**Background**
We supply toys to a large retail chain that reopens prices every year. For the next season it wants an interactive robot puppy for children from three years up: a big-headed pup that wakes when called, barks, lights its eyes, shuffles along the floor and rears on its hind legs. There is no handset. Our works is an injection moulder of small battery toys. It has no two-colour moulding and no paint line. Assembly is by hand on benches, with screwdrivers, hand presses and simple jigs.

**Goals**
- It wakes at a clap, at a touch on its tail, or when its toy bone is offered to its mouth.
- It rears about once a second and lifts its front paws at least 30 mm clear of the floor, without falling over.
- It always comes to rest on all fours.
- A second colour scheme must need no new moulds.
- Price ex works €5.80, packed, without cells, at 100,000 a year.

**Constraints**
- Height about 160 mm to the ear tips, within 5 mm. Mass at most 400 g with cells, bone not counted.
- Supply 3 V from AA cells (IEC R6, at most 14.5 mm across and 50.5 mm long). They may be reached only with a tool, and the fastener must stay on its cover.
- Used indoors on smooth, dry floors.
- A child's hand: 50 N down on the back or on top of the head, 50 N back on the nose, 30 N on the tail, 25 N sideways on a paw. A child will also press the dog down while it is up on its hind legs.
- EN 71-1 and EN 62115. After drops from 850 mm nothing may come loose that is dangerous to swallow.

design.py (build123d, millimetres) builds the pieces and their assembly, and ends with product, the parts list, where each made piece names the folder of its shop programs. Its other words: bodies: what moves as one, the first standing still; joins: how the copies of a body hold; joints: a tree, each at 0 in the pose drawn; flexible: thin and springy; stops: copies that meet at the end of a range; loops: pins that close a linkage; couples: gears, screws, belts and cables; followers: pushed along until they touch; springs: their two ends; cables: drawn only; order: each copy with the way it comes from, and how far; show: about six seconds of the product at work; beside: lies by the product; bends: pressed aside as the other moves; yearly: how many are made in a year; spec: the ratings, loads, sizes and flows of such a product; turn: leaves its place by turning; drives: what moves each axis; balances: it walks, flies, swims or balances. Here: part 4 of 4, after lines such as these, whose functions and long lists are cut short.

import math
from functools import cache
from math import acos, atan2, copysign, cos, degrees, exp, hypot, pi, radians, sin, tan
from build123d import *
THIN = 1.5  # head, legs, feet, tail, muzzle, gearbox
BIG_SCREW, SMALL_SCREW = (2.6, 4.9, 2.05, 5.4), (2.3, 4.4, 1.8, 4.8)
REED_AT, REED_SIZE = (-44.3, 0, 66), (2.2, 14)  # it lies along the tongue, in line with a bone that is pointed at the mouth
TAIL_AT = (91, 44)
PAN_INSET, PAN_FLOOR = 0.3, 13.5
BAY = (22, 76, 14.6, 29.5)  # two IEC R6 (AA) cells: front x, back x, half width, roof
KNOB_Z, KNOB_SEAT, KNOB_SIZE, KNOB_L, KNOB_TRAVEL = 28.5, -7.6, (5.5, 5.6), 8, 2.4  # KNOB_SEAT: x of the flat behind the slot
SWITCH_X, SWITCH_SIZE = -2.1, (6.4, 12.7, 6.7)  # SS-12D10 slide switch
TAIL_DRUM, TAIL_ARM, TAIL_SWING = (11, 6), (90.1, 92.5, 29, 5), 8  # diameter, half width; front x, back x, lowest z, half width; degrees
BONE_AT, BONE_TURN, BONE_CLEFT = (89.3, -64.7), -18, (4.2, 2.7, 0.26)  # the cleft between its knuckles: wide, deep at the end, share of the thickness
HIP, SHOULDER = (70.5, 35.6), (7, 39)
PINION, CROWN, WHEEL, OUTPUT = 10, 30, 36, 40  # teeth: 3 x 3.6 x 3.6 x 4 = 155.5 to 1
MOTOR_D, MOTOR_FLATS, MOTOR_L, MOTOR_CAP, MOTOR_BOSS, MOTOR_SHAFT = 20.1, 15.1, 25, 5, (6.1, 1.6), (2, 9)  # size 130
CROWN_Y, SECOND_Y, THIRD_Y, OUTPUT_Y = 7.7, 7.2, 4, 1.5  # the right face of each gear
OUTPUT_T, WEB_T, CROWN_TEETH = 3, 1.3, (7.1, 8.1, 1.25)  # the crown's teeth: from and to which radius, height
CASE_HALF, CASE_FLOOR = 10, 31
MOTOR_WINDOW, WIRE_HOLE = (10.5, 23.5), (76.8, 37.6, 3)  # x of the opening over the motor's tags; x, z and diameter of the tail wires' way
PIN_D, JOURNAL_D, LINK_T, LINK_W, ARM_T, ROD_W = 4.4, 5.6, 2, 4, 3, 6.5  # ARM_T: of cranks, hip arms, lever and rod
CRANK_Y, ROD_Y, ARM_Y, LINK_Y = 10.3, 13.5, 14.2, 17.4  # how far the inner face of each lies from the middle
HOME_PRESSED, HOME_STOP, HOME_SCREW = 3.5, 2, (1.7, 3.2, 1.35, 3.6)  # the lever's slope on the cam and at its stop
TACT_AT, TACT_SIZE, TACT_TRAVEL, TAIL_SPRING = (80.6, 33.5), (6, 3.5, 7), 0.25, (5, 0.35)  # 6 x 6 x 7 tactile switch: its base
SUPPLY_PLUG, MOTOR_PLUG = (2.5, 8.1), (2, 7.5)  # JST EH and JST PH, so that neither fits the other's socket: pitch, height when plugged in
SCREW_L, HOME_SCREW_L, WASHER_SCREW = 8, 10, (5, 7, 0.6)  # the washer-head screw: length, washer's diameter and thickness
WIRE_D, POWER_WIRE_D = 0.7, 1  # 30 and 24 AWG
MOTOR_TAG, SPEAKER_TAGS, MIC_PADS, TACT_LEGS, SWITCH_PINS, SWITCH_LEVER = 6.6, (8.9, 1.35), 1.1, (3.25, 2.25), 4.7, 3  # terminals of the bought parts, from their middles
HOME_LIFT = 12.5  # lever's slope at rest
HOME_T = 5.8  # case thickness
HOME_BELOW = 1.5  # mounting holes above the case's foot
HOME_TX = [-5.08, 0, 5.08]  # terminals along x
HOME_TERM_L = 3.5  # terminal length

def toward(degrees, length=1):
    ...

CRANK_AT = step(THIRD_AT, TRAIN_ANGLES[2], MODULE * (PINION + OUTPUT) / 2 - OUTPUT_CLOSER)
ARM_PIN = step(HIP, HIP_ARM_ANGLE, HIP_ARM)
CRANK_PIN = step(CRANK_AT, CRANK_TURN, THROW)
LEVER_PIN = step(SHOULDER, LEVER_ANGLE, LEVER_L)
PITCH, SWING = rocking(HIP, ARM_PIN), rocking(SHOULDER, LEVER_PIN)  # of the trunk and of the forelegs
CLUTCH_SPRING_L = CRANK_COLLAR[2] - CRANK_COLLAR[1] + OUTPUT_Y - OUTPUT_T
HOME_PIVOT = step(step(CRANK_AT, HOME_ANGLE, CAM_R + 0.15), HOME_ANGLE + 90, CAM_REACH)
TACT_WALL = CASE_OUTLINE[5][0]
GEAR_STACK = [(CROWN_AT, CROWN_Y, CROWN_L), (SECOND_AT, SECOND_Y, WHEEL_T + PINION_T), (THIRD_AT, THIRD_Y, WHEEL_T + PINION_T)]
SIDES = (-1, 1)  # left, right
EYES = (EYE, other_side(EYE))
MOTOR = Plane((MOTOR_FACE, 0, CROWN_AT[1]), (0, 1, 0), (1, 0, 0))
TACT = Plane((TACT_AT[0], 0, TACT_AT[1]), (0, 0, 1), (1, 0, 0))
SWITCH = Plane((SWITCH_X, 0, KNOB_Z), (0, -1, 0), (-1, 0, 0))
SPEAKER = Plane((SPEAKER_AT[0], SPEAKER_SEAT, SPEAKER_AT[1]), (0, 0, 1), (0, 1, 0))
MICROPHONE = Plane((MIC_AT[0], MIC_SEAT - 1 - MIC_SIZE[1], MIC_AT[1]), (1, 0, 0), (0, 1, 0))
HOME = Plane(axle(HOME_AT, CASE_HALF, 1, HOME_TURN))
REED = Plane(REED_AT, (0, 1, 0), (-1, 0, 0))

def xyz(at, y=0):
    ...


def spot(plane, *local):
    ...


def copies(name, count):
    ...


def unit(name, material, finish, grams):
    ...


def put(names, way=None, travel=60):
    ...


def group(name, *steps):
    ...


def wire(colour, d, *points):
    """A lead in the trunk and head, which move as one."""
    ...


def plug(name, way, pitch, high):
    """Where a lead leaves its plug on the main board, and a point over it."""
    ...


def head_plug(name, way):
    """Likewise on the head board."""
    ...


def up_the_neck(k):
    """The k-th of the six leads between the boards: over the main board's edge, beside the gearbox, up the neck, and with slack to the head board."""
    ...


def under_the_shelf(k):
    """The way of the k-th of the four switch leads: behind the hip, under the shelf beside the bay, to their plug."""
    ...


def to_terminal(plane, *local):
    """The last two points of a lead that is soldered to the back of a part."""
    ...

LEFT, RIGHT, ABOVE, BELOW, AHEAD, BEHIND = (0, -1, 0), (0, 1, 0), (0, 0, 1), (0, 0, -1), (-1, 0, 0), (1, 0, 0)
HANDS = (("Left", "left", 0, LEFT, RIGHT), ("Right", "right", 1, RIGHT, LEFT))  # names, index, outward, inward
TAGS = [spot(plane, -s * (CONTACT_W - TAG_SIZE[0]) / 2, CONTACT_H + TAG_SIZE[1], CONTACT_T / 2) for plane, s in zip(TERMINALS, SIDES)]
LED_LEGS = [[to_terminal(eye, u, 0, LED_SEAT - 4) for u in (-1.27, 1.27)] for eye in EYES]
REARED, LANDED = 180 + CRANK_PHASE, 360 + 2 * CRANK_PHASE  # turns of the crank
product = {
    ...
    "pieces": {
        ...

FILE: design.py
        **{f"{name} screw": {"bought": "TAPPING 2.6x8"} for name in ("Head", "Body", "Lug")},
        **{f"{name} screw": {"bought": "TAPPING 2.3x8"} for name in ("Clamp", "Gearbox", "Board", "Head board", "Foreleg", "Thigh")},
        **{f"{name} screw": {**unit("washer-head tapping screw 2.3 x 5, washer 7", "steel", "blackened steel", 0.4),
                             "threads": [{"male": True, "d": SMALL_SCREW[0], "pitch": -1, "from": [0, 0, 0], "to": [0, 0, -WASHER_SCREW[0]]}]} for name in ("Crank", "Hip arm", "Lever")},
    },
    "bodies": {
        "hind legs": ["Hip shaft-1", *copies("Hip arm", 2), *copies("Hip arm screw", 2), *[f"{hand} thigh {half}-1" for hand, *_ in HANDS for half in ("outer", "inner")], *copies("Thigh screw", 4), *copies("Hind foot", 2), *copies("Sole pad", 2), *copies("Heel glide", 2)],
        "trunk": [f"{name}-1" for name in ("Body left", "Body right", "Belly pan", "Battery door", "Door screw", "Plus contact", "Minus contact", "Bridge contact", "Power switch", "Gearbox left", "Gearbox right", "Motor", "Main board",
                                           "Tail switch", "Tail spring", "Head left", "Head right", "Mask left", "Mask right", "Ear left", "Ear right", "Crest", "Muzzle", "Nose", "Tongue", "Reed switch", "Speaker", "Speaker cone",
                                           "Speaker clamp", "Microphone sleeve", "Microphone", "Head board", "Door nut", "Home switch", "Home switch terminals", "Home switch screw", "Shoulder bush")]
                 + [copy for name, count in (("Eye disc", 2), ("Reflector cup", 2), ("Eye LED", 2), ("Clamp screw", 2), ("Head screw", 3), ("Body screw", 3), ("Cell", 2), ("Gearbox screw", 3), ("Lug screw", 2), ("Gear pin", 3),
                                             ("Board screw", 2), ("Head board screw", 2), ("Hip bush", 2)) for copy in copies(name, count)],
        # The output gear turns on the crankshaft once the clutch slips
        "crank": ["Crankshaft-1", "Output gear-1", "Clutch ring-1", "Clutch spring-1", *copies("Crank", 2), *copies("Crank screw", 2)],
        "third gear": ["Compound gear-2"], "second gear": ["Compound gear-1"], "crown gear": ["Crown gear-1"], "rotor": ["Motor shaft-1", "Motor pinion-1"],
        "left link": ["Hip link-1"], "right link": ["Hip link-2"], "rod": ["Shoulder rod-1"],
        "forelegs": ["Shoulder shaft-1", "Shoulder lever-1", "Lever screw-1", *[f"{hand} foreleg {half}-1" for hand, *_ in HANDS for half in ("outer", "inner")], *copies("Foreleg screw", 4)],
        "tail": ["Tail left-1", "Tail right-1", "Tail pad-1"], "button": ["Tail switch button-1"], "knob": ["Switch knob-1", "Power switch lever-1"], "home lever": ["Home switch lever-1"],
    },
    "joins": [
        *[pair for hand, side, k, *_ in HANDS for pair in (
            [f"Mask {side}-1", f"Head {side}-1", "glue"], [f"Eye disc-{k + 1}", f"Mask {side}-1", "glue"], [f"Reflector cup-{k + 1}", f"Eye disc-{k + 1}", "glue"], [f"Eye LED-{k + 1}", f"Reflector cup-{k + 1}", "glue"],
            [f"Ear {side}-1", f"Head {side}-1", "snap"], [f"{hand} foreleg inner-1", "Shoulder shaft-1", "press"], [f"{hand} thigh inner-1", "Hip shaft-1", "press"],
            [f"Hind foot-{k + 1}", f"{hand} thigh inner-1", "glue"], [f"Sole pad-{k + 1}", f"Hind foot-{k + 1}", "glue"],
            [f"Heel glide-{k + 1}", f"Hind foot-{k + 1}", "glue"], [f"Bone magnet-{k + 1}", "Bone half-1", "glue"], [f"Crank-{k + 1}", "Crankshaft-1", "press"], [f"Hip arm-{k + 1}", "Hip shaft-1", "press"])],
        ["Nose-1", "Muzzle-1", "glue"], ["Tongue-1", "Muzzle-1", "glue"], ["Reed switch-1", "Tongue-1", "glue"],
        ["Microphone-1", "Microphone sleeve-1", "press"], ["Microphone sleeve-1", "Head right-1", "press"],
        ["Motor pinion-1", "Motor shaft-1", "press"], ["Clutch ring-1", "Crankshaft-1", "press"], ["Shoulder lever-1", "Shoulder shaft-1", "press"],
        *[[axle_pin, "Gearbox left-1", "press"] for axle_pin in copies("Gear pin", 3)],  # only until the right half shuts them in
        ["Tail left-1", "Tail right-1", "glue"], ["Tail pad-1", "Tail left-1", "glue"],
        ["Bone half-1", "Bone half-2", "glue"],  # solvent cement, all round the lap
    ],
    "joints": [
        {"name": "hip", "type": "hinge", "on": "hind legs", "moves": "trunk", "at": xyz(HIP), "axis": RIGHT, "range": PITCH},
        {"name": "crank", "type": "hinge", "on": "trunk", "moves": "crank", "at": xyz(CRANK_AT), "axis": RIGHT},
        {"name": "shoulder", "type": "hinge", "on": "trunk", "moves": "forelegs", "at": xyz(SHOULDER), "axis": RIGHT, "range": SWING},
        *[{"name": f"{side} link", "type": "hinge", "on": "crank", "moves": f"{side} link", "at": xyz(CRANK_PIN, out[1] * (LINK_Y + LINK_T / 2)), "axis": RIGHT} for _, side, _, out, _ in HANDS],
        {"name": "rod", "type": "hinge", "on": "crank", "moves": "rod", "at": xyz(CRANK_PIN, -ROD_Y - ARM_T / 2), "axis": RIGHT},
        *[{"name": name, "type": "hinge", "on": "trunk", "moves": name, "at": xyz(at, y - length / 2), "axis": RIGHT} for name, (at, y, length) in zip(("crown gear", "second gear", "third gear"), GEAR_STACK)],
        {"name": "rotor", "type": "hinge", "on": "trunk", "moves": "rotor", "at": spot(MOTOR, 0, 0, 0), "axis": BEHIND},
        {"name": "tail", "type": "hinge", "on": "trunk", "moves": "tail", "at": xyz(TAIL_AT), "axis": RIGHT, "range": [0, TAIL_SWING]},
        {"name": "button", "type": "slide", "on": "trunk", "moves": "button", "at": spot(TACT, 0, 0, TACT_SIZE[2]), "axis": AHEAD, "range": [0, TACT_TRAVEL]},
        {"name": "power", "type": "slide", "on": "trunk", "moves": "knob", "at": spot(SWITCH, 0, 0, 0), "axis": LEFT, "range": [0, KNOB_TRAVEL]},
        {"name": "home", "type": "hinge", "on": "trunk", "moves": "home lever", "at": xyz(HOME_PIVOT, CASE_HALF + HOME_T / 2), "axis": LEFT, "range": [HOME_PRESSED - HOME_LIFT, HOME_PRESSED - HOME_STOP]},
    ],
    "loops": [*[{"between": [f"{side} link", "hind legs"], "at": xyz(ARM_PIN, out[1] * (LINK_Y + LINK_T / 2)), "axis": RIGHT} for _, side, _, out, _ in HANDS],
              {"between": ["rod", "forelegs"], "at": xyz(LEVER_PIN, -ROD_Y - ARM_T / 2), "axis": RIGHT}],
    "couples": [{"follows": "third gear", "drive": "crank", "ratio": -OUTPUT / PINION, "between": ["Compound gear-2", "Output gear-1"]},
                {"follows": "second gear", "drive": "third gear", "ratio": -WHEEL / PINION, "between": ["Compound gear-1", "Compound gear-2"]},
                {"follows": "crown gear", "drive": "second gear", "ratio": -WHEEL / PINION, "between": ["Crown gear-1", "Compound gear-1"]},
                {"follows": "rotor", "drive": "crown gear", "ratio": CROWN / PINION, "between": ["Motor pinion-1", "Crown gear-1"]}],
    "followers": [{"joint": "button", "between": ["Tail switch button-1", "Tail pad-1"], "toward": -1}, {"joint": "home", "between": ["Home switch lever-1", "Crank-2"], "toward": -1}],
    "bends": [["Tail pad-1", "Tail switch button-1"]],
    "stops": [{"joint": "tail", "at": 0, "between": ["Tail left-1", "Body left-1"]}, {"joint": "tail", "at": TAIL_SWING, "between": ["Tail left-1", "Gearbox left-1"]},
              *[{"joint": "power", "at": end, "between": ["Power switch lever-1", "Power switch-1"]} for end in (0, KNOB_TRAVEL)]],
    "springs": [{"copy": "Clutch spring-1", "from": ["crank", xyz(CRANK_AT, OUTPUT_Y - OUTPUT_T - CLUTCH_SPRING_L)], "to": ["crank", xyz(CRANK_AT, OUTPUT_Y - OUTPUT_T)]},
                {"copy": "Tail spring-1", "from": ["trunk", [TACT_WALL, 0, TACT_AT[1]]], "to": ["tail", [TAIL_ARM[0], 0, TACT_AT[1]]]}],
    # 0.7 mN m at the motor through 155.5 to 1 at 60%; the clutch slips at the peak. Rearing takes 0.03 N m.
    "drives": [{"joint": "crank", "by": ["Motor-1", "Motor shaft-1"], "rated": 0.065, "peak": 0.1, "speed": 370}],
    "balances": True,
    "beside": [*copies("Bone half", 2), *copies("Bone magnet", 2)],

    # Cell rail: 3 V from two AA cells, past the slide switch to the main board, through a 1.1 A resettable fuse, a MOSFET that blocks reversed cells and one that feeds the rest; 0.6 A running, 2.1 A at a stall.
    # The slide switch only turns that feed on, by the switch plug. After switch-off a timer holds it for 3 s, in which the home switch brakes the motor through its bridge.
    # Logic rail: 3.3 V, 0.06 A, stepped up on the head board from the cell rail, which may dip to 0.9 V; it feeds controller, voice chip and eyes, and through a filter the microphone stage.
    # Main board. Motor: bridge of four MOSFETs (4 A) with 100 nF across it, motor plug. Tail switch and home switch: switch plug, and on to the controller's inputs by the six neck leads.
    # Head board. Speaker: a transistor (0.8 A) from the voice chip, on the cell rail; microphone: transistor stage into the ADC; both by the cheek plug. Eyes: one MOSFET, a resistor and a plug each. Reed switch: input, reed plug.
    "cables": [
        wire("red", POWER_WIRE_D, TAGS[0], (77.6, -14.2, 35.4), (78, -17.4, 32), (75, -17.8, 25.5), (62, -17.6, 22), (26, -18, 20.5), (19, -16.4, 19.5), (17, -8, 19.6), (13.5, -2.5, 25), *to_terminal(SWITCH, 0, -0.5, -SWITCH_SIZE[0] - 4)[1:]),
        # From the same pin on to the board, so that the switch does not break it; the white lead carries the switch's signal.
        wire("red", POWER_WIRE_D, spot(SWITCH, 0, 0.5, -SWITCH_SIZE[0] - 4), (11.2, 7, 28.4), (12.4, 13, 29), (13, 21, 33), (14.6, 28, 36), *plug("supply", 0.5, *SUPPLY_PLUG)[::-1]),
        wire("white", WIRE_D, spot(SWITCH, -SWITCH_PINS, 0, -SWITCH_SIZE[0] - 4), (10, 8.5, 27.2), (12.4, 13.5, 27), (13.3, 20.5, 28.6), (15.8, 25.2, 27.8), *plug("switches", 2, 1, 4.3)[::-1]),
        wire("black", POWER_WIRE_D, TAGS[1], (77.6, 14.2, 35.4), (78, 17.4, 32), (75, 17.8, 25.5), (62, 17.6, 22), (36, 18, 20.8), (28, 20.6, 21), (25, 27, 26), (22.5, 29, 33), *plug("supply", -0.5, *SUPPLY_PLUG)[::-1]),
        *[wire(colour, POWER_WIRE_D, spot(MOTOR, s * MOTOR_TAG, 0, -MOTOR_L - 3), (12.4, 5.6 * s, 44.6), (15.5, 3 + 3 * s, 48.6), (19.5 + s, 12, 50.6), (23 + s, 23, 49.6), (25.5 + s, 29.5, 44), *plug("motor", -0.5 * s, *MOTOR_PLUG)[::-1])
          for colour, s in (("red", -1), ("blue", 1))],
        *[wire("yellow", WIRE_D, spot(TACT, TACT_LEGS[0], s * TACT_LEGS[1], -1.2), (77.2, 4.5 - s * 0.5, 37.6 + s * 0.5), xyz((WIRE_HOLE[0], WIRE_HOLE[1] + s * 0.5), 10), (78.6, 16.5, 37 + s * 0.5), *under_the_shelf(k))
          for k, s in enumerate(SIDES)],
        *[wire("orange", WIRE_D, spot(HOME, HOME_TX[1 - k], -HOME_BELOW - HOME_TERM_L, HOME_T / 2), (74.6 + 0.4 * k, 16 + k, 54 + 3 * k), (75, 18 + 0.8 * k, 48), (77.4, 18.4 + 0.8 * k, 39), *under_the_shelf(k + 2)) for k in (0, 1)],
        *[wire(colour, WIRE_D, *up_the_neck(k)) for k, colour in enumerate(("red", "black", "blue", "blue", "yellow", "orange"))],
        *[wire("white", WIRE_D, *head_plug("cheek", s / 2 - 1), (-10 + s / 2, 20.5, 64), (-9 + s / 2, 28, 62), (-6 + s / 2, 31.5, 69), *to_terminal(SPEAKER, s * SPEAKER_TAGS[1], -SPEAKER_TAGS[0], -3.9)) for s in SIDES],
        *[wire(colour, WIRE_D, *head_plug("cheek", s / 2 + 1), (-9 + s / 2, 18.5, 61.5), (-15 + s, 25, 60), *to_terminal(MICROPHONE, s * MIC_PADS, 0, -0.2)) for colour, s in zip(("red", "black"), SIDES)],
        wire("green", WIRE_D, *head_plug("reed", -1), (-14, 6, 74), (-26, -2, 67), spot(REED, 0, 0, -REED_SIZE[1] / 2 - 3)),
        wire("green", WIRE_D, *head_plug("reed", 1), (-13, 8, 72), (-28, 3, 66.5), *[spot(REED, 2.6, 0, z) for z in (-3, REED_SIZE[1] / 2 + 1)], spot(REED, 0, 0, REED_SIZE[1] / 2 + 2.7)),
        *[wire(colour, WIRE_D, *head_plug("right eye", j - 0.5), (-11 + j, 14.5, 100 - j), *LED_LEGS[1][j]) for j, colour in enumerate(("red", "black"))],
        # The left eye's leads are long enough to be plugged in with the left shell held beside the head.
        *[wire(colour, WIRE_D, *head_plug("left eye", j - 0.5), (6 + j, 8, 108), (13 + j, -3, 96), (6 + j, -10, 84 + j), (-8, -13, 90 + j), *LED_LEGS[0][1 - j]) for j, colour in enumerate(("red", "black"))],
    ],
    "order": [
        group("motor", put(["Motor-1", "Motor shaft-1"]), put("Motor pinion-1", BEHIND, 12)),
        group("clutch", put("Crankshaft-1"), put("Clutch spring-1", RIGHT, 25), put("Output gear-1", RIGHT, 25), put("Clutch ring-1", RIGHT, 20)),
        group("shoulder shaft", put("Shoulder shaft-1"), put("Shoulder lever-1", LEFT, 20)),
        group("gearbox", put("Gearbox left-1"), put(copies("Gear pin", 3), RIGHT, 25), put("@motor", RIGHT, 30), put("@clutch", RIGHT, 30), put("Compound gear-2", RIGHT, 20), put("Crown gear-1", RIGHT, 20),
              put("Compound gear-1", RIGHT, 20), put(["Tail switch-1", "Tail switch button-1"], RIGHT, 20), put("Gearbox right-1", RIGHT, 30), put(copies("Gearbox screw", 3), RIGHT, 15),
              put("Hip bush-1", LEFT, 10), put("Hip bush-2", RIGHT, 10), put("Hip shaft-1", LEFT), put("@shoulder shaft", LEFT, 45), put("Shoulder bush-1", RIGHT, 20),
              put("Hip arm-1", LEFT, 25), put("Hip arm-2", RIGHT, 25), put("Crank-1", LEFT, 10), put("Crank-2", RIGHT, 10), put("Shoulder rod-1", LEFT, 15), put("Lever screw-1", LEFT, 10),
              put(["Home switch-1", "Home switch terminals-1", "Home switch lever-1"], RIGHT, 15), put("Home switch screw-1", RIGHT, 15),
              *[put(f"{name}-{k + 1}", out, 10) for name in ("Hip link", "Crank screw", "Hip arm screw") for _, _, k, out, _ in HANDS]),
        *[group(f"{side} foreleg", put(f"{hand} foreleg outer-1"), put(f"{hand} foreleg inner-1", inward, 30), put(copies("Foreleg screw", 4)[2 * k:2 * k + 2], inward, 30)) for hand, side, k, _, inward in HANDS],
        *[group(f"{side} hind leg", put(f"Hind foot-{k + 1}"), put(f"Sole pad-{k + 1}", BELOW, 10), put(f"Heel glide-{k + 1}", BELOW, 10), put(f"{hand} thigh inner-1", inward, 40), put(f"{hand} thigh outer-1", out, 30),
                put(copies("Thigh screw", 4)[2 * k:2 * k + 2], inward, 30)) for hand, side, k, out, inward in HANDS],
        group("tail", put("Tail left-1"), put("Tail right-1", RIGHT, 15), put("Tail pad-1", AHEAD, 10)),
        group("muzzle", put("Tongue-1"), put("Reed switch-1", BEHIND, 25), put("Muzzle-1", AHEAD, 30), put("Nose-1", AHEAD, 15)),
        group("microphone", put("Microphone sleeve-1"), put("Microphone-1", LEFT, 10)),
        *[group(f"{side} eye", put(f"Mask {side}-1"), put(f"Eye disc-{k + 1}", -EYES[k].z_dir, 40), put(f"Reflector cup-{k + 1}", -EYES[k].z_dir, 40), put(f"Eye LED-{k + 1}", -EYES[k].z_dir, 40)) for _, side, k, *_ in HANDS],
        group("left cheek", put("Head left-1"), put("@left eye", EYES[0].z_dir)),
        # All that is wired in the head, but the left eye, is plugged to the head board on the bench; the neck's plug and the left eye's follow while the head is still open.
        group("right cheek", put("Head right-1"), put("@right eye", EYES[1].z_dir), put(["Speaker-1", "Speaker cone-1"], LEFT), put("Speaker clamp-1", LEFT), put(copies("Clamp screw", 2), LEFT), put("@microphone", LEFT),
              put("Head board-1", LEFT), put(copies("Head board screw", 2), LEFT), put("@muzzle", LEFT), put("Crest-1", LEFT)),
        group("bone", put("Bone half-1"), put(copies("Bone magnet", 2), toward(BONE_TURN + 90), 15), put("Bone half-2", toward(BONE_TURN + 90), 15)),
        put("Belly pan-1"), {"put": ["Switch knob-1"], "path": [[0, -KNOB_TRAVEL / 2, 0], [8.3, 0, 0], [0, 0, 30]]}, put(["Power switch-1", "Power switch lever-1"], ABOVE, 30),
        put(["Plus contact-1", "Minus contact-1", "Bridge contact-1"], BELOW, 30), put("Door nut-1", ABOVE, 10), put("@gearbox", ABOVE), put(copies("Lug screw", 2), ABOVE),
        put("Main board-1", RIGHT, 30), put(copies("Board screw", 2), RIGHT, 20), put("Tail spring-1", BEHIND, 20),
        put("@left foreleg", LEFT, 30), put("@right foreleg", RIGHT, 30),
        put("@tail", BEHIND, 20), put("Body left-1", LEFT), put("Body right-1", RIGHT), put(copies("Body screw", 3), RIGHT),
        put("@left hind leg", LEFT, 40), put("@right hind leg", RIGHT, 40),
        put("@right cheek", RIGHT, 80), put("@left cheek", LEFT), put(copies("Head screw", 3), RIGHT, 70), put("Ear left-1", LEFT, 40), put("Ear right-1", RIGHT, 40),
        put("Cell-1", BELOW, 30), put("Cell-2", BELOW, 30),
        {"put": ["Battery door-1"], "turn": {"at": [BAY[0] - THIN, 0, PAN_FLOOR + 1], "axis": RIGHT, "angle": 35}, "from": [1, 0, -1], "travel": 25}, put("Door screw-1", BELOW, 15),
        put("@bone", LEFT),
    ],
    "show": [{"move": {"tail": TAIL_SWING}, "seconds": 0.4}, {"move": {"tail": 0}, "seconds": 0.3}, {"light": True, "seconds": 0.5},
             {"move": {"crank": REARED}, "seconds": 0.5, "steady": True}, {"light": True, "seconds": 1},
             {"move": {"crank": LANDED}, "seconds": 0.5, "steady": True}, {"move": {"crank": 0}, "seconds": 0.9, "steady": True},
             {"move": {"crank": LANDED}, "seconds": 0.9, "steady": True}, {"move": {"crank": 0}, "seconds": 0.9, "steady": True}],
    "spec": {"size": [None, None, 160], "grams": 330, "volts": 3,
             "loads": [{"on": "Body left-1", "newtons": 50, "way": BELOW, "at": [58, -2, 74]}, {"joint": "tail", "newtons": 30},
                       {"on": "Muzzle-1", "newtons": 50, "way": BEHIND, "at": [-65, 0, 78]}, {"on": "Crest-1", "newtons": 50, "way": BELOW, "at": [-6, 0, 145]},
                       {"on": "Left foreleg inner-1", "newtons": 25, "way": LEFT, "at": [-12, -17, 6]}]},
}
